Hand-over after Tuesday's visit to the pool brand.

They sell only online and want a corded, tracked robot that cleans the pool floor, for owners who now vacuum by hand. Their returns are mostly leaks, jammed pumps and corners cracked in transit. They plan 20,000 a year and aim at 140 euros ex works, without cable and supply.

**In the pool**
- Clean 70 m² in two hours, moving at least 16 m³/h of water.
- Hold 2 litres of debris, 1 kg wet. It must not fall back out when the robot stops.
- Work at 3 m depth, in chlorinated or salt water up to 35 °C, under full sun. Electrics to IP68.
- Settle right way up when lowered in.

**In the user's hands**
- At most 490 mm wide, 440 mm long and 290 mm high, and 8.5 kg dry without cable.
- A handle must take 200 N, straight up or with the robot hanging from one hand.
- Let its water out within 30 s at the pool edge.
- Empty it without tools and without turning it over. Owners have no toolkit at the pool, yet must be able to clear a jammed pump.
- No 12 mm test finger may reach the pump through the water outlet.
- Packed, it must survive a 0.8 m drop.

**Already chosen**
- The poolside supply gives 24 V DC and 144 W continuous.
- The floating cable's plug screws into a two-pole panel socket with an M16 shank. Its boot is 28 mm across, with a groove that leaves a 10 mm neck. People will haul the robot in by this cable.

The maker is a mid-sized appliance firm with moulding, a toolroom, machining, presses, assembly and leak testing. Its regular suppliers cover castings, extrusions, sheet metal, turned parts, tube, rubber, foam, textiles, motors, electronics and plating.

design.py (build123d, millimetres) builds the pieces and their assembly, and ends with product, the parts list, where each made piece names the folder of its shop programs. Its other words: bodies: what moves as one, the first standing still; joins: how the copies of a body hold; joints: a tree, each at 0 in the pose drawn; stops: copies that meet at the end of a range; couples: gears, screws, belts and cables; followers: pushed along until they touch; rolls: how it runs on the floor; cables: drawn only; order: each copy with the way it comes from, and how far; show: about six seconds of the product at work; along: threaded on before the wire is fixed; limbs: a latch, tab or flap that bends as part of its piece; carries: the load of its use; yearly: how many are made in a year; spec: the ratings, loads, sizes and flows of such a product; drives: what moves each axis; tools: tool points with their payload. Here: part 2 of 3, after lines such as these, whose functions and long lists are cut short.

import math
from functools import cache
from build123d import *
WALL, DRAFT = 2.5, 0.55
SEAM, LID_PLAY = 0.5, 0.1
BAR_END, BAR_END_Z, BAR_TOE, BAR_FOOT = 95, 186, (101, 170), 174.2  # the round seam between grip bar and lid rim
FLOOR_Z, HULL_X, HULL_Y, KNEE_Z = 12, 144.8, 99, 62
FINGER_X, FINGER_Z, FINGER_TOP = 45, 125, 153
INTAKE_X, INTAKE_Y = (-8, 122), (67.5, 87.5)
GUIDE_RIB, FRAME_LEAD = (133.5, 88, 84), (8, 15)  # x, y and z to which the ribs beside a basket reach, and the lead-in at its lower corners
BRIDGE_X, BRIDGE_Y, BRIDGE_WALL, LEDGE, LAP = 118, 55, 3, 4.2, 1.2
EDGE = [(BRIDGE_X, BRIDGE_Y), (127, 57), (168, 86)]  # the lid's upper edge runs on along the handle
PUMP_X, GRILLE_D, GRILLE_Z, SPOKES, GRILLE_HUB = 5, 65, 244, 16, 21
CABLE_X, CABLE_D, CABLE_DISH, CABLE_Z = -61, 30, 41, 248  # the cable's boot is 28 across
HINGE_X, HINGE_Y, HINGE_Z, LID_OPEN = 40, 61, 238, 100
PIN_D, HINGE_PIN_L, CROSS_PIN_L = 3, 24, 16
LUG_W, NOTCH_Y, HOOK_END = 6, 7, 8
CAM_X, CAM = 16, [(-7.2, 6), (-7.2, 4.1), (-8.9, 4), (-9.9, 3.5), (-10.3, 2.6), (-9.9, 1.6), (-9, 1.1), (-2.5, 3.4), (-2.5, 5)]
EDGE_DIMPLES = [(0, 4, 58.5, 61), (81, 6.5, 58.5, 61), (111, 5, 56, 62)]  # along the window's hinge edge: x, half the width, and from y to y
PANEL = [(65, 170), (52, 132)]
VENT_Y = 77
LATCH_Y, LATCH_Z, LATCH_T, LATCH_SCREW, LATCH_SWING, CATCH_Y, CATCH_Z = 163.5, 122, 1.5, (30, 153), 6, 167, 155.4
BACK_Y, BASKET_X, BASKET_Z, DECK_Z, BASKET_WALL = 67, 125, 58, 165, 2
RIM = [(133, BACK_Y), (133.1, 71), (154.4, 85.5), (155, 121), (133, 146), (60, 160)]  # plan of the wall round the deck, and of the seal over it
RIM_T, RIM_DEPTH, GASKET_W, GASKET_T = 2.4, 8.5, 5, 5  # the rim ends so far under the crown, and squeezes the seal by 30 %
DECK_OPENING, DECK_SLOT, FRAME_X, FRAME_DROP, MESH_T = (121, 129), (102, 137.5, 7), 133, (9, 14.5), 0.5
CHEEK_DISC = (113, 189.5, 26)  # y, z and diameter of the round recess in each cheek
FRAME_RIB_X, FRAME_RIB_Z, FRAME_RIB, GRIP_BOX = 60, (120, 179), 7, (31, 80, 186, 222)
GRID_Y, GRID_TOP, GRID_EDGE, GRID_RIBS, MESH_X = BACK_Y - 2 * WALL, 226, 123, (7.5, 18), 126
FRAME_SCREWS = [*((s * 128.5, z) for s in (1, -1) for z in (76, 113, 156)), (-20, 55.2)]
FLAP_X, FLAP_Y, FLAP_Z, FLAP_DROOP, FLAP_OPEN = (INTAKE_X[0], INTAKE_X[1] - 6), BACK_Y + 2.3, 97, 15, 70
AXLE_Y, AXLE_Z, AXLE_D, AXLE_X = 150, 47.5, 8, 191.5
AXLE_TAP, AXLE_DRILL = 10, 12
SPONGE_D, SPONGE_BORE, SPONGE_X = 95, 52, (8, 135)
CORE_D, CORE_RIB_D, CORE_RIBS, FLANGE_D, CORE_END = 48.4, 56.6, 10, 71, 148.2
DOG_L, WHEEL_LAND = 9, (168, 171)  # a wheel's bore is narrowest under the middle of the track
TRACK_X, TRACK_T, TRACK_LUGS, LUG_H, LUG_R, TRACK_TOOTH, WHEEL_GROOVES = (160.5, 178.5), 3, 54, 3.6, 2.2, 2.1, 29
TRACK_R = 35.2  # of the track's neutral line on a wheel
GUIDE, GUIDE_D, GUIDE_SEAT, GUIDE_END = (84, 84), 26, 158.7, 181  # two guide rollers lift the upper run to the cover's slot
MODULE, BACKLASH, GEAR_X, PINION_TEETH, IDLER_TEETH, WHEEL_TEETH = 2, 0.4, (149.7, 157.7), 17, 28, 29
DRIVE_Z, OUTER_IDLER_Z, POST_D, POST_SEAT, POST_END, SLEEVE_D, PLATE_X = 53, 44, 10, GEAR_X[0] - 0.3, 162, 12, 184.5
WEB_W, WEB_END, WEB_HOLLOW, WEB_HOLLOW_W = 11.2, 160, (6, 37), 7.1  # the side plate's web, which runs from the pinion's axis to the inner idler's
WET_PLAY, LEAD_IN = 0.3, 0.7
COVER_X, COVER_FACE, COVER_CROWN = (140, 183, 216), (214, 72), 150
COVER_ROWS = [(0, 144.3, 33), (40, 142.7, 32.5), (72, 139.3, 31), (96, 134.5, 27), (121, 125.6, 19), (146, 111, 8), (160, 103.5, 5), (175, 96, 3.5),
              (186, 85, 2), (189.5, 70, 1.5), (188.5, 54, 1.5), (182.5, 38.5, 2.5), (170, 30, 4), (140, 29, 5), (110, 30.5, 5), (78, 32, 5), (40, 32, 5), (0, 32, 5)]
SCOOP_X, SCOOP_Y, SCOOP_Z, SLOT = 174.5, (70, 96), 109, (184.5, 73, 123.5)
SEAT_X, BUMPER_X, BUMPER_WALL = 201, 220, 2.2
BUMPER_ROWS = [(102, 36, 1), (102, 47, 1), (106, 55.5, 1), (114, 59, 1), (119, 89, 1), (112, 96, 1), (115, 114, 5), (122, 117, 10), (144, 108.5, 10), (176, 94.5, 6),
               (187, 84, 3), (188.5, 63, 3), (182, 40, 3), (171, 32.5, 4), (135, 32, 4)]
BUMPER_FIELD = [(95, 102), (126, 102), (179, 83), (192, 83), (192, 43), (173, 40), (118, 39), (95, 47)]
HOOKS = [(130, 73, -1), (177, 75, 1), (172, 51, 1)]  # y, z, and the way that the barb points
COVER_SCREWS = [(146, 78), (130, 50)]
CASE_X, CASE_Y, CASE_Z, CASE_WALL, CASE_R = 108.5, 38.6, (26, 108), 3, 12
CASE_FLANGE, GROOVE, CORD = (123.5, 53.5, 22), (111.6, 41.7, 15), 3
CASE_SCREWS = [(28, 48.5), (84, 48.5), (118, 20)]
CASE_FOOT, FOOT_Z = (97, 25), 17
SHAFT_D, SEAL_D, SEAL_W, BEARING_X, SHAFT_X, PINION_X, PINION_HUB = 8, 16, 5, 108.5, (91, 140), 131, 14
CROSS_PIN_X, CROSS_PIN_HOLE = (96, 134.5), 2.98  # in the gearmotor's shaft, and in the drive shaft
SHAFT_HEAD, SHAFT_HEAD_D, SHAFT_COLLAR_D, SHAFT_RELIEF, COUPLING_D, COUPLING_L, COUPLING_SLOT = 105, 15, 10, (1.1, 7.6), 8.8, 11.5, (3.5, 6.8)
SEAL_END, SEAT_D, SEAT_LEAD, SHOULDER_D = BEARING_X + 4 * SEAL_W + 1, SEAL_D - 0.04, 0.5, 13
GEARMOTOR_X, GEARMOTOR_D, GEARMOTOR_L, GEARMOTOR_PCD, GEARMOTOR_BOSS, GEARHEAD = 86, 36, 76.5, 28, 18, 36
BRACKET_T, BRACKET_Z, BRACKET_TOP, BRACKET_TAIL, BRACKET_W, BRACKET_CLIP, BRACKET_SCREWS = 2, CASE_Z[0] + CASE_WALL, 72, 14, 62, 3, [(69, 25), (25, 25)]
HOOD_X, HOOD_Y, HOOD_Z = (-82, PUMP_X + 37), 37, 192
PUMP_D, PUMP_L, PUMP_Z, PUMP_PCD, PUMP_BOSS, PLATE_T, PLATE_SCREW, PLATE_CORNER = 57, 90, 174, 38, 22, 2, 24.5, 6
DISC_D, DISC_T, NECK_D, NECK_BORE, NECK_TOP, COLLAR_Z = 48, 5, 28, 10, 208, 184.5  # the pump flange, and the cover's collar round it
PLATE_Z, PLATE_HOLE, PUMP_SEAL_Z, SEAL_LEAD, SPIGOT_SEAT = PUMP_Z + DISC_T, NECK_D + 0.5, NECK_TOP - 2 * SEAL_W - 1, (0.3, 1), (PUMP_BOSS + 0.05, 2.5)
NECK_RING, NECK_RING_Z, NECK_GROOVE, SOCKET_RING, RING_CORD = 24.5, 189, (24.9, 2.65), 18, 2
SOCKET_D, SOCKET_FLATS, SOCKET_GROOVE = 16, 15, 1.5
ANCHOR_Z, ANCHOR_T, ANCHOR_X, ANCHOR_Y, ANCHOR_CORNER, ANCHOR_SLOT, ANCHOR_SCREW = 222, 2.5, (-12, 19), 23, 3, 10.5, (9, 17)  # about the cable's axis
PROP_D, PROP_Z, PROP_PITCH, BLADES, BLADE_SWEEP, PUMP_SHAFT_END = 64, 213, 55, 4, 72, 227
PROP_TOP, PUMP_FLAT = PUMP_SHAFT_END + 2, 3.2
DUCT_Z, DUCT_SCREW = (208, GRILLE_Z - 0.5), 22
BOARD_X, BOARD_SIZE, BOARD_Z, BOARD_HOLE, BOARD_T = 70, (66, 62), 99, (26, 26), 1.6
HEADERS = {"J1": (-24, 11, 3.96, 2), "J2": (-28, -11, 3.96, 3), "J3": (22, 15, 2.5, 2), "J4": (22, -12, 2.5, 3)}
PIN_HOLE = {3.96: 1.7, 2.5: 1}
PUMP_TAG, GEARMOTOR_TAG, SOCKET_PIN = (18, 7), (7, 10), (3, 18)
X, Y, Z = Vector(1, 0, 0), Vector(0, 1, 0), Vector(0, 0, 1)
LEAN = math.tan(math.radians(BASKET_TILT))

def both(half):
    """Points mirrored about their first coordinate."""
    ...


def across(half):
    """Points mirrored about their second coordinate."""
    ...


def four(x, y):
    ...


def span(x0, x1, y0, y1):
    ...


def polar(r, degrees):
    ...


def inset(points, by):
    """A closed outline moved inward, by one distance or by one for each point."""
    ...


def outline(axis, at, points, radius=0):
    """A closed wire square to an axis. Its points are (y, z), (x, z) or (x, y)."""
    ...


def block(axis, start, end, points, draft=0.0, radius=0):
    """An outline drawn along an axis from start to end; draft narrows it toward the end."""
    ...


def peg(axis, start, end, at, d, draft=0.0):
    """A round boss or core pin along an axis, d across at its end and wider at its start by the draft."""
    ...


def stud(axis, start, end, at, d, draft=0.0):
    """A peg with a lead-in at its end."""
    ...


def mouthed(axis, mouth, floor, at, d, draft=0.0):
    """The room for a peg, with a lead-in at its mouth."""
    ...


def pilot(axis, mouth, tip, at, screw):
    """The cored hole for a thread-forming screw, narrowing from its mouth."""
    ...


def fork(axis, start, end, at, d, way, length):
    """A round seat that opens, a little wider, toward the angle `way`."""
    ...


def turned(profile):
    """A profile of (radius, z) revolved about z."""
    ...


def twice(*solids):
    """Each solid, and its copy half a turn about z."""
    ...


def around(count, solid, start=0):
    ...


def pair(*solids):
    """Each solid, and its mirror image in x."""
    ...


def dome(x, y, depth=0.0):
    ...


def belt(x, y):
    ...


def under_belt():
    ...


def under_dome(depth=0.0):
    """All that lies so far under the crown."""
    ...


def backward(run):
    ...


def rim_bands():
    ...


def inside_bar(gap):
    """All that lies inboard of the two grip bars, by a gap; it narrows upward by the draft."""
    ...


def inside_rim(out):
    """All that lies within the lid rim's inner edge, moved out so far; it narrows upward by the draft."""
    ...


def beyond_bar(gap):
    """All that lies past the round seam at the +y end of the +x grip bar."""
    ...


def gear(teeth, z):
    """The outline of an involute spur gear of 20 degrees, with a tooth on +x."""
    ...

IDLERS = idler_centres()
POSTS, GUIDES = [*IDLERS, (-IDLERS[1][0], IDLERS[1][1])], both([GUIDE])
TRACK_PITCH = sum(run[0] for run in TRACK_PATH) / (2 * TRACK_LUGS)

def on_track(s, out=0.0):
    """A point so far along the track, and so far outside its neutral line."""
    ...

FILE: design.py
# ---- Lids

def make_lid_window():
    edge = [(BRIDGE_X - 0.6, BRIDGE_Y - LAP), (BRIDGE_X - 0.6, BRIDGE_Y + 0.3), *((x, y + 0.4) for x, y in EDGE[1:])]
    plan_view = block("z", 120, 270, both([*edge, (175, edge[-1][1]), (175, 190)]))
    beside_bars = block("z", 110, 280, span(-200, 200, 0, BAR_END + 4)) - inside_bar(1.3)
    gap = LUG_W / 2 + 0.45
    knuckle = block("z", HINGE_Z + 6, HINGE_Z - 3.6, span(HINGE_X - 12.6, HINGE_X + 12.6, HINGE_Y - 4.5, HINGE_Y + 4.5), 4) & under_dome(WALL + 1)
    slot = lambda x0, x1, way: fork("x", x0, x1, (HINGE_Y, HINGE_Z), PIN_D + 0.3, way, 10)
    cam = block("x", 0, 20, [(HINGE_Y + u, HINGE_Z + v) for u, v in CAM]) & block("z", HINGE_Z + 7, HINGE_Z, span(CAM_X - 1.6, CAM_X + 1.6, 45, 65), 1)
    with BuildPart() as window:
        add(((plan_view & inside_rim(4.5)) - beside_bars) & under_dome(WALL))
        add(under_dome(2 * WALL), mode=Mode.SUBTRACT)
        add(pair(cam))
        add([block("z", 220, 260, span(s * x - half, s * x + half, y0, y1), radius=0.6) - under_dome(WALL + 0.6) for x, half, y0, y1 in EDGE_DIMPLES for s in (1, -1)[:1 + (x > 0)]], mode=Mode.SUBTRACT)
        # each hinge pin lies under a hook on either side of the lug, and over a strap at either end
        add(pair(knuckle))
        add(pair(block("z", 225, 260, span(HINGE_X - gap, HINGE_X + gap, 50, HINGE_Y + NOTCH_Y))), mode=Mode.SUBTRACT)
        add(pair(slot(HINGE_X - HOOK_END, HINGE_X + HOOK_END, -90), *(slot(HINGE_X + s * HOOK_END, HINGE_X + s * 13, 90) for s in (1, -1))), mode=Mode.SUBTRACT)
        add(block("z", 220, 260, span(-3.5, 3.5, VENT_Y - 2.5, VENT_Y + 2.5), radius=1), mode=Mode.SUBTRACT)  # lets the air out
    return window.part


def make_lid_seal():
    """A loop of closed-cell foam under the window. It bears on the basket's rim and the filter frame all round, and holds the basket down."""
    with BuildPart() as seal:
        add(block("z", 150, 250, inset(both(RIM[1:]), -GASKET_W / 2), radius=4 + GASKET_W))
        add(block("z", 150, 250, inset(both(RIM[1:]), GASKET_W / 2), radius=4), mode=Mode.SUBTRACT)
        add(under_dome(2 * WALL), mode=Mode.INTERSECT)
        add(under_dome(2 * WALL + GASKET_T), mode=Mode.SUBTRACT)
    return seal.part


def make_lid_rim():
    def section(b):
        return b.wire([b.meet(belt, lift=-1)], b.shoulder(0, b.edge), backward(b.shoulder(WALL - 0.02, b.edge)), [b.meet(belt, WALL - 0.02, -1)])

    with BuildPart() as rim:
        add(Solid.make_loft([section(b) for b in rim_bands()]))
        add(under_belt().translate(Z * LID_PLAY), mode=Mode.SUBTRACT)  # it seats on the tub
        add(pair(block("z", 100, 260, span(150, 200, 0, 200)) - beyond_bar(0.7)), mode=Mode.SUBTRACT)
        add(block("y", 190, 160, both([(FINGER_X + 4.2, 135), (FINGER_X - 0.3, FINGER_TOP + 0.2)]), 0.6, 5), mode=Mode.SUBTRACT)
        add(pair(block("z", 170, 220, [(150, 92), (161.8, 92), (160.3, 118), (150, 119)])), mode=Mode.SUBTRACT)
        add(block("y", 176.3, CATCH_Y, span(-FINGER_X - 4, FINGER_X + 4, CATCH_Z - 2, CATCH_Z + 0.1), 0.6))  # the latch's catch also roofs the finger recess
    return rim.part


def make_lid_panel():
    with BuildPart() as panel:
        add(block("z", 170, 220, both([(PANEL[0][0] + 11.3, 200), (PANEL[1][0] + 0.3, PANEL[1][1] - 0.4)]), 0.6, 22) & inside_rim(-0.6) & under_dome(-0.5))
        add(under_dome(WALL), mode=Mode.SUBTRACT)
    return panel.part


# ---- Baskets

def basket_shape(inward, ceiling):
    front = lambda z: HULL_Y - 3 + LEAN * (z - KNEE_Z)
    side = [(BACK_Y - 10, BASKET_Z - 0.1), (front(BASKET_Z + 0.3), BASKET_Z + 0.3), (front(DECK_Z + 5), DECK_Z + 5), (BACK_Y - 10, DECK_Z + 5)]
    return (block("x", -140, 140, inset(side, inward)) & block("y", BACK_Y - inward, 170, span(inward - BASKET_X, BASKET_X - inward, 0, 200), 1)
            & block("x", -160, 160, [(BACK_Y - 10, DECK_Z - ceiling), (170, DECK_Z - ceiling - 1.05), (170, 0), (BACK_Y - 10, 0)]))


def rim_plan(inward):
    return inset(both([(RIM[0][0] - 0.3, BACK_Y - 12), *RIM[1:]]), inward)


def tray(top):
    """The room over the deck and within the rim, with the recesses in both."""
    (x, y, half), (disc_y, disc_z, disc_d) = DECK_SLOT, CHEEK_DISC
    deck = lambda y: (y, DECK_Z - (y - BACK_Y) * math.tan(math.radians(0.52)))
    room = block("z", DECK_Z - 2, top, rim_plan(RIM_T / 2), -0.5) & block("x", -170, 170, [deck(BACK_Y), deck(170), (170, top), (BACK_Y, top)])
    disc = fork("x", 150, 160, (disc_y, disc_z), disc_d, 90, 20) & block("z", DECK_Z, top, rim_plan(RIM_T / 2 - 0.6), -0.5)
    return room.fuse(*pair(disc, block("z", DECK_Z + 1, DECK_Z - 1.3, span(x - half, x + half, y - 1, y + 1))))


def chimney_block():
    """What the inlet chimney and the flap's forks are cut from: it reaches on to the sloping wall."""
    x0, x1 = FLAP_X
    return block("y", 125, BACK_Y, span(x0 - 2.8, x1 + 2.8, BASKET_Z + 0.5, FLAP_Z + 4.8), DRAFT) & basket_shape(1, 1)


def round_chimney(top):
    """The room before the chimney and over it."""
    (x0, x1), front = FLAP_X, INTAKE_Y[1] + 2
    seat = lambda y: (y, FLAP_Z - 2 / math.cos(math.radians(FLAP_DROOP)) - (y - FLAP_Y) * math.tan(math.radians(FLAP_DROOP)))
    room = block("x", x0 - 3, x1 + 3, [seat(BACK_Y), seat(front), (front + 0.35, BASKET_Z), (125, BASKET_Z), (125, top), (BACK_Y, top)])
    forks = [block("z", FLAP_Z - 6, FLAP_Z + 4.2, span(x, x + way * 4, BACK_Y - 1, FLAP_Y + 4.5), DRAFT) for x, way in ((x0 - 0.1, -1), (x1 + 0.1, 1))]
    return room.cut(*forks) & basket_shape(BASKET_WALL, -100)


def basket_holes():
    """The chimney's bore, the seats of the flap's pivots, and the screws' holes."""
    x0, x1 = FLAP_X
    return [block("z", 50, FLAP_Z - 1, [(x0 + 1.4, 60), (x1 - 1.4, 60), (x1 - 1.7, INTAKE_Y[1]), (x0 + 1.7, INTAKE_Y[1])]),
            *(fork("x", x, x + 6, (FLAP_Y, FLAP_Z), 4.3, 180, 8) for x in (x0 - 4, x1 - 2)), *(pilot("y", BACK_Y, BACK_Y + 9.5, at, 2.9) for at in FRAME_SCREWS)]


@cache
def basket_blank():
    """The basket without what the slide from above forms."""
    with BuildPart() as basket:
        add(block("z", 150, 230, rim_plan(-RIM_T / 2)) & under_dome(RIM_DEPTH))
        add(block("x", -170, 170, [(BACK_Y, DECK_Z - 3.2), (170, DECK_Z - 2.25), (170, 240), (BACK_Y, 240)]), mode=Mode.INTERSECT)
        add(basket_shape(0, 1))
        add([peg("y", BACK_Y, BACK_Y + 11.5, at, 6.2, 1) for at in FRAME_SCREWS])
        add([block("y", BACK_Y, BACK_Y + 10, span(math.copysign(BASKET_X - 1, x), x, z - 1.2, z + 1.2), 1) for x, z in FRAME_SCREWS[:-1]])
        add(basket_shape(BASKET_WALL, 1.8), mode=Mode.SUBTRACT)
        add(block("z", 158, DECK_Z + 1, both([(DECK_OPENING[0] + 1.2, 50), DECK_OPENING]), radius=3) - tray(230), mode=Mode.SUBTRACT)
        add(chimney_block())
        add(basket_holes(), mode=Mode.SUBTRACT)
    return basket.part


def make_basket():
    """Floor, end walls, sloping wall, deck and rim; the filter frame closes its back.
    The water comes in by a chimney 30 high, so that dirt settles beside and below the flap."""
    with BuildPart() as basket:
        add(basket_blank())
        add([tray(230), round_chimney(FLAP_Z + 10)], mode=Mode.SUBTRACT)
    return basket.part


def frame_outline(y, inward):
    top = lambda x: (x, dome(x, BACK_Y) - FRAME_DROP[x != 0] - inward)
    corners = [Vector(u, y, v) for u, v in both([top(FRAME_X), (FRAME_X, BASKET_Z + FRAME_LEAD[1]), (FRAME_X - FRAME_LEAD[0], BASKET_Z)])]
    return Face(Wire([*Wire.make_polygon(corners, close=False).edges(), Edge.make_three_point_arc(corners[-1], (0, y, top(0)[1]), corners[0])]))


def panes():
    """The openings for the water, alike in frame and grid."""
    half, (low, high), (box_x, _, _, box_top) = FRAME_RIB / 2, FRAME_RIB_Z, GRIP_BOX
    inner, outer, edge, floor, sill, chimney = FRAME_RIB_X - half, FRAME_RIB_X + half, GRID_EDGE - 3, BASKET_Z + 9, FLAP_Z + 4.5, FLAP_X[0] - 7
    upper = [[(outer, high + half), (edge, high + half), (edge, 205), (93, 214), (outer, 220)], span(box_x + 7, inner, high + half, box_top - 1)]
    return [span(-edge, -outer, floor, low - half), [(-inner, floor), (chimney, floor), (chimney, sill), (inner, sill), (inner, low - half), (-inner, low - half)], span(outer, edge, sill, low - half),
            *(span(x0, x1, low + half, high - half) for x0, x1 in ((outer, edge), (-inner, inner), (-edge, -outer))), *([(s * x, z) for x, z in pane] for pane in upper for s in (1, -1))]


def filter_plate(y):
    """What frame and grid have in common: an ear for the screw under the floor."""
    x, z = FRAME_SCREWS[-1]
    return block("y", y, y + WALL, span(x - 4, x + 4, z - 4, BASKET_Z + 5), radius=3)


def filter_holes():
    return [*(block("y", 55, 70, pane, radius=1.5) for pane in panes()), *(peg("y", 55, 70, at, 3.2) for at in FRAME_SCREWS)]


def make_filter_frame():
    """The dirty side of the filter wall. It clamps the cloth to the grid, and carries the grip and the seal's rear land."""
    (box_x, box_y, box_z0, box_z1), side, land = GRIP_BOX, RIM[0][0] - RIM_T / 2 - 0.3, RIM[1][1] + 3

    def arch(y, depth, at):
        """The wall's section at y, from so far under the crown at `at`, upward."""
        arc = [Vector(x, y, dome(x, at, depth)) for x in (-side, 0, side)]
        return Wire([Edge.make_three_point_arc(*arc), *Wire.make_polygon([arc[2], (side, y, 250), (-side, y, 250), arc[0]], close=False).edges()])

    with BuildPart() as frame:
        # the land for the lid's seal, on a band that laps between the basket's cheeks, as two lips do below it
        add([Solid.make_loft([arch(BACK_Y, RIM_DEPTH + 1.7, land), arch(land, RIM_DEPTH + 1.5, land)], ruled=True), Solid.extrude(Face(arch(BACK_Y, 17.5, BACK_Y)), Y * 1.8)])
        add(pair(block("y", BACK_Y, BACK_Y + 3, span(side - 2, side, DECK_Z + 0.3, 210))))
        add(under_dome(RIM_DEPTH) & block("y", BACK_Y, land + 1, span(0.05 - side, side - 0.05, 150, 260), DRAFT), mode=Mode.INTERSECT)
        add([Solid.extrude(frame_outline(BACK_Y - WALL, 0), Y * WALL), filter_plate(BACK_Y - WALL)])
        add(filter_holes(), mode=Mode.SUBTRACT)
        add(pair(block("y", 60, BACK_Y, span(HINGE_X - 13.5, HINGE_X + 13.5, HINGE_Z - 7.5, 250), radius=1.5)), mode=Mode.SUBTRACT)
        # the grip by which the basket is lifted: fingers hook into it from below
        add(block("y", BACK_Y - 1, box_y, span(-box_x, box_x, box_z0, box_z1), 3, 3))
        add(block("y", 60, box_y - 2, span(1.7 - box_x, box_x - 1.7, box_z0 - 14, box_z1 - 1.7), 3, 2), mode=Mode.SUBTRACT)
        # the ledge under the flap's hinge, and the flap's stop
        add(block("y", BACK_Y - 1, FLAP_Y, span(FLAP_X[0] + 1.8, FLAP_X[1] - 1.8, FLAP_Z - 4.2, FLAP_Z - 2.2)))
        rib = [(BACK_Y - 1, FLAP_Z + 6.5), *(tuple(Vector(FLAP_Y, FLAP_Z) + Vector(polar(reach, FLAP_OPEN - FLAP_DROOP)))[:2] for reach in (10, 16)), (BACK_Y - 1, FLAP_Z + 14)]
        add(block("x", 50, 70, rib) & block("y", BACK_Y - 1, 80, span(FRAME_RIB_X - 1, FRAME_RIB_X + 1, 60, 130), 1))
    return frame.part


def cloth(y, grow):
    """The cloth's outline, with a notch at the grip."""
    x, z = GRIP_BOX[0] + 2 - grow, FRAME_RIB_Z[1] + 2.5 + grow
    sheet = Solid.extrude(frame_outline(y, 2.5 - 2 * grow), Y * MESH_T) & block("y", 60, 70, span(-MESH_X - grow, MESH_X + grow, BASKET_Z + 4 - grow, GRID_TOP + grow))
    return sheet - block("y", 60, 70, span(-x, x, z, 250))


def make_filter_mesh():
    """Microfibre cloth, welded to the upstream face of the grid, so that the flow presses it on."""
    with BuildPart() as mesh:
        add(cloth(GRID_Y + WALL - MESH_T, 0))
    return mesh.part


def make_filter_grid():
    """Carries the cloth against the pump's suction on deep ribs."""
    (shallow, deep), (box_x, _, box_z0, box_z1), root = GRID_RIBS, GRIP_BOX, GRID_Y + 1

    def upright(x, top):
        side = [(root, BASKET_Z + 1), (GRID_Y - shallow, BASKET_Z + 2), (GRID_Y - shallow, top - 2.2 * shallow), (root, top)]
        return block("x", x - 2, x + 2, side) & block("y", root, 40, span(x - 1.1, x + 1.1, 40, 240), DRAFT)

    def beam(z, depth):
        plan_view = both([(GRID_EDGE, root), (GRID_EDGE, GRID_Y - shallow + 0.5), (FRAME_RIB_X + 20, GRID_Y - depth)])
        return block("z", z - 2, z + 2, plan_view) & block("y", root, 40, span(-140, 140, z - 1.15, z + 1.15), DRAFT)

    dish = lambda wall: block("x", -40, 40, inset([(GRID_Y + 5, box_z0 - 6), (GRID_Y - 5, box_z0 + 1), (GRID_Y - 5, box_z1 - 16), (GRID_Y + 5, box_z1 + 8)], wall))
    with BuildPart() as grid:
        add(Solid.extrude(frame_outline(GRID_Y, 2.5), Y * WALL) & block("y", 60, 70, span(-140, 140, 40, GRID_TOP)))
        add(filter_plate(GRID_Y))
        add([cloth(GRID_Y + WALL - MESH_T, 0.2), *filter_holes()], mode=Mode.SUBTRACT)
        add(pair(upright(FRAME_RIB_X, 223), upright(GRID_EDGE, 200)))
        add([beam(z, deep) for z in FRAME_RIB_Z] + [beam(BASKET_Z + 4, shallow)])
        # room for the fingers behind the grip
        add(dish(0) & block("y", root, 50, span(-box_x - 0.5, box_x + 0.5, 170, 240), 2))
        add(dish(2.2) & block("y", 70, 50, span(1.5 - box_x, box_x - 1.5, 170, 240), 2), mode=Mode.SUBTRACT)
    return grid.part


def make_intake_flap():
    """A stiff plate that lies on the chimney's rim and sinks shut; drawn about its pivot axis."""
    x0, x1 = FLAP_X
    with BuildPart() as flap:
        add(peg("x", x0 - 2.6, x1 + 2.6, (0, 0), 4))
        add(block("z", -2, 0, span(x0 + 0.2, x1 - 0.2, 0, INTAKE_Y[1] + 4 - FLAP_Y)))
    return flap.part


# ---- Side covers and bumpers

def cover_body(wall):
    rows = both(COVER_ROWS)
    ridge = [row[:2] for row in rows]
    x0, x1, x2 = COVER_X
    thick = [wall * math.hypot(1, row[2] / (x2 - x1) * 0.6) for row in rows]
    steps = [0.0]
    for a, b in zip(ridge, ridge[1:] + ridge[:1]):
        steps.append(steps[-1] + math.dist(a, b))
    ring = lambda x, by: Wire([Edge.make_spline([(x, *p) for p in inset(ridge, by)], periodic=True, parameters=steps)])
    rings = [ring(x0 - wall, [t - 1.2 for t in thick]), ring(x1, thick), ring(x2, [t + row[2] for t, row in zip(thick, rows)])]
    return Solid.make_loft(rings, ruled=True) & cover_face(-wall)


def cover_face(out, z=COVER_FACE[1]):
    """All that lies inside the side cover's crowned outer face, moved out so far."""
    arc = [Vector(COVER_FACE[0] + out - h * h / (2 * COVER_CROWN), -200, z + h) for h in (-80, 0, 80)]
    corners = [arc[2], Vector(100, -200, z + 80), Vector(100, -200, z - 80), arc[0]]
    return Solid.extrude(Face(Wire([Edge.make_three_point_arc(*arc), *Wire.make_polygon(corners, close=False).edges()])), Y * 400)


def make_side_cover():
    def scoop(grow):
        mouth = lambda x, y, z: outline("x", x, both([(y + 1.2 * grow, z - grow), (y + 1.2 * grow, 170)]), 6 + grow)
        bow = 1700
        back = [Vector(SCOOP_X - grow - y * y / bow, y, 90) for y in (-110, 0, 110)]
        corners = [back[2], Vector(230, 110, 90), Vector(230, -110, 90), back[0]]
        return (Solid.make_loft([mouth(167, SCOOP_Y[0], SCOOP_Z + 1.2), mouth(216, SCOOP_Y[1], SCOOP_Z - 0.5)], ruled=True)
                & Solid.extrude(Face(Wire([Edge.make_three_point_arc(*back), *Wire.make_polygon(corners, close=False).edges()])), Z * 90))

    def seats(grow):
        edge = inset([(102, 15), *(row[:2] for row in BUMPER_ROWS[1:6]), (115, 125), (200, 125), (200, 15)], -0.4 - grow)
        seat = block("x", SEAT_X - grow, 220, edge, -1.5)
        return [seat, seat.mirror(Plane.XZ)]

    nose = 186
    inboard = across([(130, 200), (nose, 200), (nose, 175), (147, 146), (149, 139), (159, 122), (165, 95), (168, 40)])
    with BuildPart() as cover:
        add(cover_body(0))
        add([scoop(0), *seats(0)], mode=Mode.SUBTRACT)
        add(cover_body(WALL).cut(scoop(WALL), *seats(WALL)), mode=Mode.SUBTRACT)
        add([block("z", 0, 160, inboard), block("z", 0, 70, span(130, nose, -200, 200))], mode=Mode.SUBTRACT)
        add(block("x", 160, SLOT[0], span(-SLOT[1], SLOT[1], 95, SLOT[2]), 1, 6), mode=Mode.SUBTRACT)
        add([block("z", 125, 160, [(160, s * 77), (168, s * 77), (182, s * 85), (160, s * 86)]) for s in (1, -1)], mode=Mode.SUBTRACT)
        add([peg("x", 190, 205, at, 3.9) for at in both(COVER_SCREWS)], mode=Mode.SUBTRACT)
        add([block("x", 195, 205, span(s * (y - 4 * way), s * (y - 0.15 * way), z - 4, z + 4)) for y, z, way in HOOKS for s in (1, -1)], mode=Mode.SUBTRACT)
    return cover.part


def make_bumper():
    base = [row[:2] for row in BUMPER_ROWS]

    def cap(wall, start):
        falls = lambda x: [wall + row[2] * (x - SEAT_X) / 20 for row in BUMPER_ROWS]
        return Solid.make_loft([outline("x", x, inset(base, falls(x)), 3) for x in (start, 222)], ruled=True)

    field = BUMPER_X - 2.2 - COVER_FACE[0]
    with BuildPart() as bumper:
        add(cap(0, SEAT_X) & cover_face(field + 2.2, 68))
        add(block("x", 225, 205, inset(BUMPER_FIELD, -5), 25) - cover_face(field, 68), mode=Mode.SUBTRACT)
        add(cap(BUMPER_WALL, SEAT_X - 1) & cover_face(field - BUMPER_WALL, 68), mode=Mode.SUBTRACT)
        # three snap hooks, one against two, each with the window through which its barb is moulded
        catch = SEAT_X - WALL - 0.05
        for y, z, way in HOOKS:
            leg = [(x, y + way * u) for x, u in ((217, -2.6), (217, 0.65), (catch - 0.6, 0.65), (catch - 3, -0.7), (catch - 3, -1.8))]
            add(block("z", z - 5, z + 5, leg) & block("x", 217, 190, span(y - 10, y + 10, z - 3.6, z + 3.6), 0.6) & cover_face(field - 1, 68))
            add(block("x", 223, catch, span(y - 0.5 * way, y + 5.3 * way, z - 4.3, z + 4.3), 0.6), mode=Mode.SUBTRACT)
    return bumper.part


def make_other_bumper():
    with BuildPart() as bumper:
        add(make_bumper().mirror(Plane.XZ))
    return bumper.part


def make_side_plate():
    """Holds the axle ends, the idlers and the pinion, and carries the side cover."""
    edge = both([(GUIDE[0], GUIDE[1] + 10), (AXLE_Y + 4, 87), (AXLE_Y + 13, 58), (AXLE_Y + 13, 36.4)])
    face, back = PLATE_X, PLATE_X + WALL
    with BuildPart() as plate:
        add(block("x", face, face + 9, edge, 1, 5))
        with BuildPart(mode=Mode.SUBTRACT):
            add(block("x", face + 10, back, inset(edge, 2.2), 1, 3))
            add([block("x", face, face + 12, span(y - 1, y + 1, 20, 100), 1) for y in (-112, -66, -18, 18, 66, 112)], mode=Mode.SUBTRACT)
        # a hollow web, closed toward the gears, braces the pinion's boss against the inner idler's
        pinion = Vector(0, DRIVE_Z)
        line = Vector(IDLERS[0]) - pinion
        strip = lambda start, end, w: [tuple(pinion + (line * u + Z.cross(line) * v) / line.length)[:2] for u, v in span(start, end, -w / 2, w / 2)]
        add(block("x", face + 1, WEB_END, strip(0, line.length, WEB_W), 1))
        # the outer idler's sleeve locates the plate, and the far post clocks it in a slot; the other sockets stand 0.4 or more clear
        add([peg("x", face, GEAR_X[1] + 0.3, at, 17, 1) for at in POSTS])
        (y, z), reach = POSTS[-1], POST_D / 2 + 0.03
        slot = lambda grow: span(y - reach - 0.7 - grow, y + reach + 0.7 + grow, z - reach - grow, z + reach + grow)
        add([mouthed("x", GEAR_X[1] + 0.3, POST_END, at, SLEEVE_D + play) for at, play in zip(IDLERS, (0.8, 0.15))], mode=Mode.SUBTRACT)
        add([block("x", 150, POST_END, slot(0), radius=4.8), block("x", GEAR_X[1] + 0.2, GEAR_X[1] + 1.1, slot(0.8), 45, 5.6)], mode=Mode.SUBTRACT)
        add([cut for at in POSTS for cut in (peg("x", back + 1, POST_END + WALL, at, 9.6, 1), peg("x", 150, 170, at, 5.2))], mode=Mode.SUBTRACT)
        add([peg("x", face + 1, GEAR_X[1] + 1.3, (0, DRIVE_Z), 12, 1), stud("x", GEAR_X[1] + 2, GEAR_X[0], (0, DRIVE_Z), 8.9, DRAFT)])
        add([peg("x", back + 1, GEAR_X[1] + 4, (0, DRIVE_Z), 7, 1), peg("x", 170, 145, (0, DRIVE_Z), 3.8, DRAFT)], mode=Mode.SUBTRACT)
        add(block("x", face + 10, WEB_END + WALL, strip(*WEB_HOLLOW, WEB_HOLLOW_W), 1, 1.5), mode=Mode.SUBTRACT)
        add([peg("x", face + 1, TRACK_X[1] + 1, at, 15, 1) for at in GUIDES])
        add([cut for at in GUIDES for cut in (peg("x", back + 1, GUIDE_END + 3, at, 9.6, 1), peg("x", 170, GUIDE_END, at, POST_D + 0.9), peg("x", 170, 190, at, 5.2))], mode=Mode.SUBTRACT)
        axles = both([(AXLE_Y, AXLE_Z)])
        add([peg("x", face + 1, AXLE_X + 3, at, 13, 1) for at in axles])
        add([cut for at in axles for cut in (mouthed("x", face, AXLE_X, at, AXLE_D + 0.06, DRAFT), peg("x", 180, 200, at, 4.5))], mode=Mode.SUBTRACT)
        add([peg("x", face + 1, SEAT_X - WALL, at, 7.5, 1) for at in both(COVER_SCREWS)])
        add([pilot("x", SEAT_X - WALL, PLATE_X - 0.5, at, 3.5) for at in both(COVER_SCREWS)], mode=Mode.SUBTRACT)
    return plate.part


# ---- Rollers, tracks and gears: each is drawn along z, which is x in the robot

def make_axle():
    r, end = AXLE_D / 2, AXLE_X
    half = [(0, end - AXLE_DRILL - 1), (1.65, end - AXLE_DRILL), (1.65, end - AXLE_TAP), (2, end - AXLE_TAP), (2, end - 0.2), (2.2, end), (r - 0.3, end), (r, end - 0.3)]
    with BuildPart() as axle:
        add(turned(across(half)))
    return axle.part


def make_sponge():
    with BuildPart() as sponge:
        with BuildSketch(Plane.XY.offset(SPONGE_X[0])):
            Circle(SPONGE_D / 2)
            Circle(SPONGE_BORE / 2, mode=Mode.SUBTRACT)
        extrude(amount=SPONGE_X[1] - SPONGE_X[0])
    return sponge.part


def make_roller_core():
    r, rib, bore, start = CORE_D / 2, CORE_RIB_D / 2, (AXLE_D + WET_PLAY) / 2, SPONGE_X[0]
    with BuildPart() as core:
        add(turned([(bore, 1.6), (7, 1.6), (7.2, start), (r - 1.4, start), (r, CORE_END - 3), (FLANGE_D / 2, CORE_END - 3), (FLANGE_D / 2, CORE_END), (r - 2.2, CORE_END),
                    (r - 3.6, start + WALL), (7.2, start + WALL), (7, start + 12), (bore + 0.17, start + 12)]))
        fin = block("z", CORE_END - 2, start + 1, span(r - 3, rib, -1.9, 1.9), 0.52) - peg("z", CORE_END, 0, (0, 0), 2 * r - 5.4, 0.56)
        add(around(CORE_RIBS, fin))
        # notches for the wheel's dogs, and drain holes
        add(around(5, block("z", CORE_END + 1, CORE_END - DOG_L, span(r - 4, r + 1.5, -3.2, 3.2), 1), 18), mode=Mode.SUBTRACT)
        add(around(5, peg("z", 0, start + 4, (14, 0), 7)), mode=Mode.SUBTRACT)
    return core.part


def make_track_wheel():
    def seat(z, shrink):
        r, groove = TRACK_R - TRACK_T / 2 - shrink, TRACK_TOOTH + 0.3 + shrink
        half, step = math.degrees(groove / r), 360 / WHEEL_GROOVES
        at = lambda radius, angle: Vector(*polar(radius, angle), z)
        return Wire([Edge.make_three_point_arc(*arc) for k in range(WHEEL_GROOVES) for arc in
                     ((at(r, k * step - half), at(r + shrink - groove, k * step), at(r, k * step + half)), (at(r, k * step + half), at(r, (k + 0.5) * step), at(r, (k + 1) * step - half)))])

    web, rim, bore, spigot = GEAR_X[0] + 1.3, TRACK_X[1] + 0.8, (AXLE_D + WET_PLAY) / 2, CORE_D / 2 - 2.45
    with BuildPart() as wheel:
        extrude(gear(WHEEL_TEETH, web), TRACK_X[0] - 1.5 - web, dir=Z)
        add(Solid.make_loft([seat(TRACK_X[0] - 1.5, 0.2), seat(rim, 0)], ruled=True))
        add(peg("z", rim, rim + 2.7, (0, 0), FLANGE_D))
        add(turned([(0, web + WALL), (25, web + WALL), (25.2, TRACK_X[0] + 1.5), (28.4, TRACK_X[0] + 1.5), (28.8, 190), (0, 190)]), mode=Mode.SUBTRACT)
        add(around(6, block("z", web + 1, rim, span(5, 29.5, -1.1, 1.1), 0.6) & turned([(0, web), (26, web), (26, TRACK_X[0]), (29.5, TRACK_X[0] + 1), (29.5, 190), (0, 190)])))
        add(peg("z", web + 1, PLATE_X - 0.3, (0, 0), 13.2, 0.6))
        # the spigot and dogs that carry and turn the roller core; the dogs bottom in its notches, so that the two float 0.5 as one
        add(turned([(spigot - 2.4, web + 1), (spigot, web + 1), (spigot - 0.17, CORE_END - 11), (spigot - 0.7, CORE_END - 12), (spigot - 2.2, CORE_END - 12)]))
        add(around(5, block("z", web + 1, CORE_END - DOG_L, span(spigot - 1, spigot + 2.6, -3, 3), 1), 18))
        add(turned([(0, web - 1), (bore + 0.14, web - 1), *((bore - 0.04, z) for z in WHEEL_LAND), (bore + 0.1, PLATE_X), (0, PLATE_X)]), mode=Mode.SUBTRACT)
    return wheel.part

def make_track():
    """It has its free length, and is stretched onto fixed centres. Moulded in the shape in which it runs, not as a ring"""
    def at(s, out):
        return on_track(s, out) + Z * TRACK_X[0]

    def run(a, b, c):
        return Edge.make_line(a, c) if (b - a).cross(c - a).length < 0.01 else Edge.make_three_point_arc(a, b, c)

    skin, lugs, teeth = TRACK_T / 2, [], []
    for s in (2 * TRACK_PITCH * k for k in range(TRACK_LUGS)):
        foot, neck = LUG_R + 0.4, skin + LUG_H - LUG_R
        lugs += [Edge.make_line(at(s - foot, skin), at(s - LUG_R, neck)), run(at(s - LUG_R, neck), at(s, skin + LUG_H), at(s + LUG_R, neck)), Edge.make_line(at(s + LUG_R, neck), at(s + foot, skin)),
                 run(at(s + foot, skin), at(s + TRACK_PITCH, skin), at(s + 2 * TRACK_PITCH - foot, skin))]
    for s in (TRACK_PITCH * k for k in range(2 * TRACK_LUGS)):
        teeth += [run(at(s - TRACK_TOOTH, -skin), at(s, -skin - TRACK_TOOTH + 0.2), at(s + TRACK_TOOTH, -skin)),
                  run(at(s + TRACK_TOOTH, -skin), at(s + TRACK_PITCH / 2, -skin), at(s + TRACK_PITCH - TRACK_TOOTH, -skin))]
    with BuildPart() as track:
        extrude(Face(Wire(lugs), [Wire(teeth)]), TRACK_X[1] - TRACK_X[0], dir=Z)
    return track.part


def make_guide_roller():
    """Its flange keeps the track off the gears."""
    z0, z1, r, bore = GUIDE_SEAT + 0.3, TRACK_X[1] + 0.7, GUIDE_D / 2, (POST_D + WET_PLAY) / 2
    with BuildPart() as roller:
        add(turned([(bore + 0.12, z0), (r + 4.5, z0), (r + 4.5, z0 + 1.3), (r - 0.1, z0 + 1.3), (r - 0.3, z1), (r - 2, z1), (r - 2.2, z0 + 2), (bore + 2.2, z0 + 2), (bore + 2, z1), (bore - 0.08, z1)]))
    return roller.part


def make_idler():
    z0, z1 = GEAR_X
    root = MODULE * (IDLER_TEETH / 2 - 1.25)
    with BuildPart() as idler:
        extrude(gear(IDLER_TEETH, z0), z1 - z0, dir=Z)
        with BuildPart(mode=Mode.SUBTRACT):
            add(turned([(8.6, z1 + 1), (8.8, z0 + WALL), (root - 2.7, z0 + WALL), (root - 2.5, z1 + 1)]))
            add(around(6, block("z", z0, z1 - 1, span(5, root, -1, 1), 1)), mode=Mode.SUBTRACT)
        add(peg("z", z0, z1, (0, 0), SLEEVE_D + WET_PLAY), mode=Mode.SUBTRACT)
    return idler.part


def make_idler_sleeve():
    """Stainless tube on which an idler runs; the side plate's screw clamps it on its post."""
    with BuildPart() as sleeve:
        with BuildSketch(Plane.XY.offset(POST_SEAT)):
            Circle(SLEEVE_D / 2)
            Circle(POST_D / 2, mode=Mode.SUBTRACT)
        extrude(amount=POST_END - POST_SEAT)
    return sleeve.part


def make_pinion():
    """It runs on the side plate's spigot. Its hub passes clear through the tub and sits loosely on the drive shaft's end and cross pin,
    so that the motor unit may stand 0.5 off its line."""
    z0, z1 = GEAR_X
    root = MODULE * (PINION_TEETH / 2 - 1.25)
    with BuildPart() as pinion:
        extrude(gear(PINION_TEETH, z0), z1 - z0, dir=Z)
        add(turned([(7.2, z1 + 1), (7.4, z0 + WALL), (root - 2.7, z0 + WALL), (root - 2.5, z1 + 1)]), mode=Mode.SUBTRACT)
        add(turned([(0, PINION_X), (PINION_HUB / 2 - 0.2, PINION_X), (PINION_HUB / 2, z0 - 2), (PINION_HUB / 2, z1 + 1), (0, z1 + 1)]))
        add([peg("z", PINION_X - 0.1, SHAFT_X[1] + 1.1, (0, 0), SHAFT_D + WET_PLAY, 1), peg("z", z1 + 2, SHAFT_X[1] + 1, (0, 0), 9, DRAFT)], mode=Mode.SUBTRACT)
        add(block("z", PINION_X - 1, CROSS_PIN_X[1] + PIN_D / 2, four(PIN_D / 2 + 0.2, 10), DRAFT), mode=Mode.SUBTRACT)
    return pinion.part


# ---- Sealed motor unit

def rounded(z0, z1, x, y, radius, draft=0.0):
    return block("z", z0, z1, four(x, y), draft, radius)


def case_screws():
    return [at for spot in CASE_SCREWS for at in four(*spot)]


@cache
def case_shell():
    """The motor case without the seal housings that its side cores form."""
    z0, z1 = CASE_Z
    x, y, r = GROOVE
    with BuildPart() as case:
        add(rounded(z0, z1, CASE_X, CASE_Y, CASE_R, -1))
        add(rounded(z1 - 4.4, z1, *CASE_FLANGE, -1))
        add([peg("z", z1 - 1, z1 - 14, at, 7.5, 1) for at in case_screws()])
        add(rounded(z0 + CASE_WALL, z1 + 1, CASE_X - CASE_WALL, CASE_Y - CASE_WALL, CASE_R - CASE_WALL, -1), mode=Mode.SUBTRACT)
        add(rounded(z1 - 2.3, z1 + 1, x + 1.9, y + 1.9, r + 1.9) - rounded(z1 - 3, z1 + 2, x - 1.9, y - 1.9, r - 1.9), mode=Mode.SUBTRACT)
        add([pilot("z", z1, z1 - 14.5, at, 3.5) for at in case_screws()], mode=Mode.SUBTRACT)
        # blind bosses: the feet take screws from below, the brackets' from above
        add([boss for at in four(*CASE_FOOT) for boss in (peg("z", z0 + 1, FOOT_Z, at, 8.6, 1), peg("z", z0 + 1, 34, at, 8.6, 1))])
        add([pilot("z", FOOT_Z, 31.5, at, 4.2) for at in four(*CASE_FOOT)], mode=Mode.SUBTRACT)
        bracket_screws = [at for spot in BRACKET_SCREWS for at in four(*spot)]
        add([peg("z", z0 + 1, BRACKET_Z - 11, at, 7.5, 1) for at in bracket_screws])
        add([pilot("z", BRACKET_Z, BRACKET_Z - 8.5, at, 3.5) for at in bracket_screws], mode=Mode.SUBTRACT)
    return case.part


def seal_housing():
    return peg("x", CASE_X - 1, SEAL_END, (0, DRIVE_Z), 23, 1)


def seal_bore():
    """The seat of both bearings and both lip seals, bored after moulding."""
    r = SEAT_D / 2
    return along_x(0, DRIVE_Z) * turned([(0, 104), (SHOULDER_D / 2, 104), (SHOULDER_D / 2, BEARING_X), (r, BEARING_X), (r, SEAL_END - SEAT_LEAD), (r + SEAT_LEAD + 1, SEAL_END + 1), (0, SEAL_END + 1)])


def make_motor_case():
    with BuildPart() as case:
        add(case_shell())
        add(twice(seal_housing()))
        add(twice(seal_bore()), mode=Mode.SUBTRACT)
    return case.part


def board_holes():
    return [(BOARD_X + u, v) for u, v in four(*BOARD_HOLE)]


def duct_screws():
    return [polar(DUCT_SCREW, angle) for angle in (0, 180)]


def anchor_screws():
    return [(CABLE_X + x, y) for x, y in across([ANCHOR_SCREW])]


def make_case_cover():
    z = CASE_Z[1]
    hood, roof = span(*HOOD_X, -HOOD_Y, HOOD_Y), HOOD_Z - CASE_WALL
    with BuildPart() as cover:
        add(rounded(z, z + CASE_WALL, *CASE_FLANGE))
        add(rounded(z + 1, z - 3, CASE_X - 1.8, CASE_Y - 1.8, CASE_R - 1.8, 1) - rounded(z - 4, z, CASE_X - 3.8, CASE_Y - 3.8, CASE_R - 3.8, 1))
        add(block("z", z + 1, HOOD_Z, hood, 1, 10))
        add(block("z", z - 1, roof, inset(hood, CASE_WALL), 1, 7), mode=Mode.SUBTRACT)
        add([peg("z", 90, 120, at, 3.9) for at in case_screws()], mode=Mode.SUBTRACT)
        add([block("z", z + 1, z + 9, span(x - 1.1, x + 1.1, -44, 44), 1) for x in (-96, 56, 72, 96)])
        # the socket's hole, whose flats keep it from turning, and blind bosses for the cable anchor
        add(peg("z", 180, 200, (CABLE_X, 0), SOCKET_D + 0.2) & block("z", 180, 200, four(100, SOCKET_FLATS / 2 + 0.08)), mode=Mode.SUBTRACT)
        add([peg("z", roof + 1, ANCHOR_Z, at, 7.5, 0.6) for at in anchor_screws()])
        add([block("z", roof + 1, ANCHOR_Z, span(x, CABLE_X + ANCHOR_X[1], y - 1.2, y + 1.2), DRAFT) for x, y in anchor_screws()])
        add([cut for at in anchor_screws() for cut in (pilot("z", ANCHOR_Z, ANCHOR_Z - 11.5, at, 3.5), peg("z", roof - 1, ANCHOR_Z - 14, at, 3.6, 0.6))], mode=Mode.SUBTRACT)
        with Locations((PUMP_X, 0)):
            # the collar that centres the pump flange, and in which its O-ring seals
            add(peg("z", roof + 1, COLLAR_Z, (0, 0), NECK_D + 5.2, 1))
            add(mouthed("z", COLLAR_Z, HOOD_Z + 1, (0, 0), NECK_D + 0.08, DRAFT), mode=Mode.SUBTRACT)
            # blind bosses for the motor plate and the duct
            add([peg("z", roof + 1, PLATE_Z + PLATE_T, at, 7.5, 1) for at in four(PLATE_SCREW, PLATE_SCREW)])
            add([pilot("z", PLATE_Z + PLATE_T, roof + 0.3, at, 3.5) for at in four(PLATE_SCREW, PLATE_SCREW)], mode=Mode.SUBTRACT)
            add([peg("z", roof + 1, HOOD_Z - 10.5, at, 6.5, 1) for at in duct_screws()])
            add([pilot("z", HOOD_Z, HOOD_Z - 8.3, at, 2.9) for at in duct_screws()], mode=Mode.SUBTRACT)
        # blind bosses for the board
        add([peg("z", z + 1, BOARD_Z, at, 6.2, 1) for at in board_holes()])
        add([pilot("z", BOARD_Z, z + 0.3, at, 2.9) for at in board_holes()], mode=Mode.SUBTRACT)
    return cover.part


def make_case_seal():
    x, y, r = GROOVE
    path = outline("z", CASE_Z[1] - 2.3 + CORD / 2, four(x, y), r)
    with BuildPart() as seal:
        with BuildSketch(Plane((0, y, CASE_Z[1] - 2.3 + CORD / 2), z_dir=X)):
            Circle(CORD / 2)
        sweep(path=path)
    return seal.part


def gearmotor_screws():
    return [polar(GEARMOTOR_PCD / 2, 45 + 90 * k) for k in range(4)]


def make_motor_bracket():
    """Its long foot lies flat on the case's floor, and leads the gearmotor's heat into it."""
    t, top, tail = BRACKET_T, BRACKET_TOP, BRACKET_TAIL
    with BuildPart() as bracket:
        with BuildSketch(Plane.XZ):
            Polygon((tail, BRACKET_Z), (GEARMOTOR_X + t, BRACKET_Z), (GEARMOTOR_X + t, top), (GEARMOTOR_X, top), (GEARMOTOR_X, BRACKET_Z + t), (tail, BRACKET_Z + t), align=None)
        extrude(amount=BRACKET_W / 2, both=True)
        for corner, radius in (((GEARMOTOR_X + t, 0, BRACKET_Z), 2 * t), ((GEARMOTOR_X, 0, BRACKET_Z + t), t)):
            fillet(bracket.edges().filter_by(Axis.Y).sort_by_distance(corner)[0], radius)
        chamfer(bracket.edges().filter_by(Axis.X).group_by(Axis.Z)[-1] + bracket.edges().filter_by(Axis.Z).group_by(Axis.X)[0], BRACKET_CLIP)
        add([peg("z", 20, 40, at, 4) for at in across(BRACKET_SCREWS)], mode=Mode.SUBTRACT)
        add([peg("x", 80, 95, (0, DRIVE_Z), GEARMOTOR_BOSS + 0.1), *(peg("x", 80, 95, (u, DRIVE_Z + v), 3.4) for u, v in gearmotor_screws())], mode=Mode.SUBTRACT)
    return bracket.part


def pump_screws():
    return [polar(PUMP_PCD / 2, 45 + 90 * k) for k in range(4)]


def make_pump_flange():
    """Centres on the motor's spigot and holds the lip seals on the same axis; its neck stands in the pump's flow and takes the motor's heat out."""
    disc, neck, spigot, bore, seat = DISC_D / 2, NECK_D / 2, SPIGOT_SEAT[0] / 2, NECK_BORE / 2, SEAL_D / 2
    groove, low, high = NECK_GROOVE[0] / 2, NECK_RING_Z - NECK_GROOVE[1] / 2, NECK_RING_Z + NECK_GROOVE[1] / 2
    with BuildPart() as flange:
        add(turned([(spigot + 0.3, PUMP_Z), (disc, PUMP_Z), (disc, PLATE_Z), (neck, PLATE_Z), (neck, low), (groove, low), (groove, high), (neck, high),
                    (neck, NECK_TOP - LEAD_IN), (neck - LEAD_IN, NECK_TOP), (seat + SEAL_LEAD[0], NECK_TOP), (seat, NECK_TOP - SEAL_LEAD[1]), (seat, PUMP_SEAL_Z), (bore, PUMP_SEAL_Z),
                    (bore, PUMP_Z + SPIGOT_SEAT[1]), (spigot, PUMP_Z + SPIGOT_SEAT[1]), (spigot, PUMP_Z + 0.3)]))
        add([peg("z", PUMP_Z, PLATE_Z, at, 4.5) for at in pump_screws()], mode=Mode.SUBTRACT)
    return flange.part


def make_cable_anchor():
    """A fork that slides into the groove of the cable's boot, so that a pull on the cable passes the socket by."""
    (x0, x1), r = ANCHOR_X, ANCHOR_SLOT / 2
    with BuildPart() as anchor:
        with BuildSketch():
            with Locations(((x0 + x1) / 2, 0)):
                RectangleRounded(x1 - x0, 2 * ANCHOR_Y, ANCHOR_CORNER)
            with Locations((x0, 0)):
                SlotOverall(2 * (r - x0), 2 * r, mode=Mode.SUBTRACT)
            with Locations(across([ANCHOR_SCREW])):
                Circle(2, mode=Mode.SUBTRACT)
        extrude(amount=ANCHOR_T)
    return anchor.part


def make_pump_plate():
    """Hangs the motor and its flange under the hood's roof."""
    with BuildPart() as plate:
        with BuildSketch():
            RectangleRounded(2 * (PLATE_SCREW + PLATE_CORNER), 2 * (PLATE_SCREW + PLATE_CORNER), PLATE_CORNER)
            Circle(PLATE_HOLE / 2, mode=Mode.SUBTRACT)
            with Locations(four(PLATE_SCREW, PLATE_SCREW)):
                Circle(2, mode=Mode.SUBTRACT)
            with Locations(pump_screws()):
                Circle(4.5 / 2, mode=Mode.SUBTRACT)
        extrude(amount=PLATE_T)
    return plate.part


def make_drive_shaft():
    """Runs in two bearings and two lip seals. The slot in its head takes the gearmotor's cross pin, and the bore stands 0.4 clear of that shaft."""
    (start, end), (relief_w, relief_d), (slot_w, slot_l) = SHAFT_X, SHAFT_RELIEF, COUPLING_SLOT
    r, head, collar, bore, floor = SHAFT_D / 2, SHAFT_HEAD_D / 2, SHAFT_COLLAR_D / 2, COUPLING_D / 2, start + COUPLING_L
    with BuildPart() as shaft:
        add(turned([(bore + 0.3, start), (head - 0.5, start), (head, start + 0.5), (head, SHAFT_HEAD - 0.5), (head - 0.5, SHAFT_HEAD), (collar, SHAFT_HEAD), (collar, BEARING_X),
                    (relief_d / 2, BEARING_X), (relief_d / 2, BEARING_X + relief_w), (r, BEARING_X + relief_w), (r, end - 1), (r - 0.5, end), (0, end),
                    (0, floor + bore * math.tan(math.radians(31))), (bore, floor), (bore, start + 0.3)]))
        add([peg("y", -5, 5, (0, CROSS_PIN_X[1]), CROSS_PIN_HOLE), block("z", start, start + slot_l, four(slot_w / 2, 10))], mode=Mode.SUBTRACT)
    return shaft.part


def make_duct():
    z0, z1 = DUCT_Z
    r, flange = PROP_D / 2 + 1, DUCT_SCREW + 5
    foot, head = Vector(flange + 0.2, 0, HOOD_Z + 2.2), Vector(r - 0.3, 0, z0 + 4)
    run = head - foot
    with BuildPart() as duct:
        # four struts of lens section, widest where the mould parts
        with BuildSketch(Plane(foot - run, x_dir=Y, z_dir=run)):
            Polygon(*both([(0.6, 3.5), (1.5, 0), (0.6, -3.5)])[::-1], align=None)
        strut = extrude(amount=3 * run.length, mode=Mode.PRIVATE) & turned([(0, HOOD_Z), (r + 4, HOOD_Z), (r + 4, z0 + 0.5), (r + 1.5, z0 + 4.6), (0, z0 + 4.6)])
        add(turned([(r + 2.5, z0), (r + 4.5, z0), (r + 4.48, z0 + 1.7), (r + 2.6, z0 + 4), (r + 2.25, z1), (r + 0.25, z1), (r - 0.1, z0 + 4)]))
        add(turned(span(NECK_D / 2 + 0.15, flange, HOOD_Z, HOOD_Z + 2.2)))
        add(around(4, strut, 45))
        add([peg("z", 185, 200, at, 3.2) for at in duct_screws()], mode=Mode.SUBTRACT)
    return duct.part


def under_blade(margin, inner, outer, floor):
    """All that lies under a blade's middle surface, and so many degrees past its edges."""
    angles = [(BLADE_SWEEP + 2 * margin) * k / 6 - margin for k in range(7)]
    return Solid.make_loft([outline("y", 0, span(inner, outer, floor, PROP_Z + 1.6 + PROP_PITCH * angle / 360)).rotate(Axis.Z, -angle) for angle in angles])


def make_propeller():
    """Left-handed: turning anticlockwise, seen from above, it lifts the water and tends to tighten its screw."""
    top, hub = PROP_TOP, 15.2

    def chord(angle):
        z = PROP_Z + 1 + PROP_PITCH * angle / 360
        t = 1.2 + 1.2 * math.sin(math.pi * angle / BLADE_SWEEP)
        return outline("y", 0, [(6.5, z - 0.3), (PROP_D / 2, z), (PROP_D / 2, z + t), (6.5, z + t + 0.9)]).rotate(Axis.Z, -angle)

    with BuildPart() as propeller:
        # the hub narrows upward, but downward where a blade lies over it
        add(peg("z", PROP_Z, top, (0, 0), hub, 0.6))
        add(around(BLADES, under_blade(-1, 5, 12, PROP_Z - 2)), mode=Mode.SUBTRACT)
        add(peg("z", top, PROP_Z, (0, 0), hub - 0.4, 0.6))
        add(around(BLADES, Solid.make_loft([chord(BLADE_SWEEP * k / 6) for k in range(7)])))
        add(propeller_bore(), mode=Mode.SUBTRACT)
    return propeller.part


def propeller_bore():
    """It takes the pump shaft's flat, and the screw."""
    flat = block("z", PUMP_SHAFT_END, PROP_Z - 0.1, span(-9, 9, -9, PUMP_FLAT + 0.01), -DRAFT)
    return (peg("z", PROP_Z - 0.1, PUMP_SHAFT_END, (0, 0), SHAFT_D + 0.02, DRAFT) & flat) + peg("z", PROP_Z, PROP_TOP + 0.1, (0, 0), 4.3)


def make_control_board():
    with BuildPart() as board:
        with BuildSketch():
            RectangleRounded(*BOARD_SIZE, 3)
            with Locations(four(*BOARD_HOLE)):
                Circle(1.6, mode=Mode.SUBTRACT)
            for x, y, pitch, poles in HEADERS.values():
                with Locations([(x + k * pitch, y) for k in range(poles)]):
                    Circle(PIN_HOLE[pitch] / 2, mode=Mode.SUBTRACT)
        extrude(amount=BOARD_T)
    return board.part


# ---- Bought parts

def make_gearmotor():
    """Planetary gearhead and brushed motor, with two solder tags."""
    face, tail = GEARMOTOR_X, GEARMOTOR_X - GEARMOTOR_L
    r = GEARMOTOR_D / 2
    with BuildPart() as motor:
        add(turned([(0, tail + 2), (r - 1, tail + 2), (r - 0.2, tail + 3), (r - 0.2, face - 27), (r, face - 27), (r, face), (GEARMOTOR_BOSS / 2, face), (GEARMOTOR_BOSS / 2, face + 1.5),
                    (SHAFT_D / 2 + 0.03, face + 1.5), (SHAFT_D / 2 + 0.03, face - 10), (0, face - 10)]))
        add([block("z", tail, tail + 3, span(x - 1.4, x + 1.4, y - 0.3, y + 0.3)) for x, y in both([GEARMOTOR_TAG])])
        add([peg("z", face - 6, face, at, 3) for at in gearmotor_screws()], mode=Mode.SUBTRACT)
    return motor.part


def make_gearmotor_output():
    with BuildPart() as shaft:
        add(stud("z", GEARMOTOR_X - 10, GEARMOTOR_X + 16, (0, 0), SHAFT_D))
        add(peg("y", -5, 5, (0, CROSS_PIN_X[0]), CROSS_PIN_HOLE), mode=Mode.SUBTRACT)
    return shaft.part


def make_pump_motor():
    tail, r = PUMP_Z - PUMP_L, PUMP_D / 2
    with BuildPart() as motor:
        add(turned([(0, tail), (r - 1, tail), (r, tail + 1), (r, PUMP_Z), (PUMP_BOSS / 2, PUMP_Z), (PUMP_BOSS / 2, PUMP_Z + 2), (4.03, PUMP_Z + 2), (4.03, tail + 5), (0, tail + 5)]))
        add([block("z", tail - 3, tail + 1, span(x - 0.3, x + 0.3, y - 2.4, y + 2.4)) for x, y in across([PUMP_TAG])])
        add([peg("z", PUMP_Z - 8, PUMP_Z, at, 4) for at in pump_screws()], mode=Mode.SUBTRACT)
    return motor.part


def make_pump_rotor():
    """The lip seals go on over the chamfer once the flange is screwed on; a fitting sleeve covers the flat."""
    with BuildPart() as shaft:
        add(stud("z", PUMP_Z - PUMP_L + 5, PUMP_SHAFT_END, (0, 0), SHAFT_D))
        add([block("z", PROP_Z - 0.5, 240, span(-5, 5, PUMP_FLAT, 5)), peg("z", PUMP_SHAFT_END - 10, 240, (0, 0), 4)], mode=Mode.SUBTRACT)
    return shaft.part


def make_lip_seal():
    """Radial shaft seal to DIN 3760, 8 x 16 x 5."""
    with BuildPart() as seal:
        add(turned([(SEAL_D / 2, 0), (SEAL_D / 2, SEAL_W), (6.6, SEAL_W), (6.6, 1.4), (5.4, 1.4), (5.4, 4.4), (4.4, 4.4), (SHAFT_D / 2 - 0.2, 3.4), (4.4, 2), (4.4, 0)]))
    return seal.part


def make_ring(bore, outside, width):
    with BuildPart() as ring:
        add(peg("z", 0, width, (0, 0), outside) - peg("z", 0, width, (0, 0), bore))
    return ring.part


def make_o_ring(bore):
    with BuildPart() as ring:
        Torus((bore + RING_CORD) / 2, RING_CORD / 2)
    return ring.part


def make_socket():
    """Two-pole panel socket; the floating cable's plug screws into it. Its M16 shank has two flats, and its flange seats hard round an O-ring."""
    r, inner, outer = SOCKET_D / 2, SOCKET_RING / 2, SOCKET_RING / 2 + 2.6
    with BuildPart() as socket:
        add(turned([(0, -14), (r, -14), (r, 0), (inner, 0), (inner, SOCKET_GROOVE), (outer, SOCKET_GROOVE), (outer, 0), (13, 0), (13, 4), (10, 4), (10, 19), (7, 19), (7, 7), (0, 7)]))
        add(twice(block("z", -15, 0, span(-r, r, SOCKET_FLATS / 2, r + 0.5))), mode=Mode.SUBTRACT)
        add([peg("z", z0, z1, (0, y), 2) for y in (-SOCKET_PIN[0], SOCKET_PIN[0]) for z0, z1 in ((6, 15), (-13, -SOCKET_PIN[1]))])
        add(block("z", 6, 18, span(6, 8, -1, 1)))
    return socket.part


def make_nut(flats, bore, height):
    with BuildPart() as nut:
        with BuildSketch():
            RegularPolygon(flats / 2, 6, major_radius=False)
            Circle(bore / 2, mode=Mode.SUBTRACT)
        extrude(amount=height)
    return nut.part


def make_connector(name):
    """A keyed header with its plug; pin 1 is at the origin."""
    *_, pitch, poles = HEADERS[name]
    last = (poles - 1) * pitch
    with BuildPart() as connector:
        add(block("z", 0, 4 * pitch, span(-pitch / 2 - 0.4, last + pitch / 2 + 0.4, -0.8 * pitch, 1.1 * pitch)))
        add(block("z", pitch, 3.6 * pitch, span(0, last, -1.2 * pitch, 0)))
        add([peg("z", 1, -3.4, (k * pitch, 0), PIN_HOLE[pitch] - 0.1) for k in range(poles)])
    return connector.part


def make_screw(d, length, head, height, recess="cross", point=0.12):
    with BuildPart() as screw:
        top = 0.9 if recess != "cross" and height >= d else 0.62
        add(turned([(0, -length), (d * (0.1 if point > 0.5 else 0.38), -length), (d / 2, point * d - length), (d / 2, 0), (head / 2, 0), (head / 2, height * (top - 0.1)), (head / 2 * top, height), (0, height)]))
        with BuildSketch(Plane.XY.offset(height)):
            if recess == "hex":
                RegularPolygon(1.25, 6, major_radius=False)
            elif recess == "coin":
                Rectangle(1.2 * head, 2)
            else:
                Rectangle(0.45 * head, 0.2 * d)
                Rectangle(0.2 * d, 0.45 * head)
        extrude(amount=-0.5 * height, mode=Mode.SUBTRACT)
    return screw.part


def make_tapping_screw(d, length):
    return make_screw(d, length, 1.9 * d, 0.83 * d, point=0.8)


def make_pin(length):
    """Grooved pin to ISO 8742: three ridges, 3.2 across, grip along its middle third. Drawn without them"""
    with BuildPart() as pin:
        add(turned([(0, 0), (1.2, 0), (PIN_D / 2, 0.3), (PIN_D / 2, length - 0.3), (1.2, length), (0, length)]))
    return pin.part
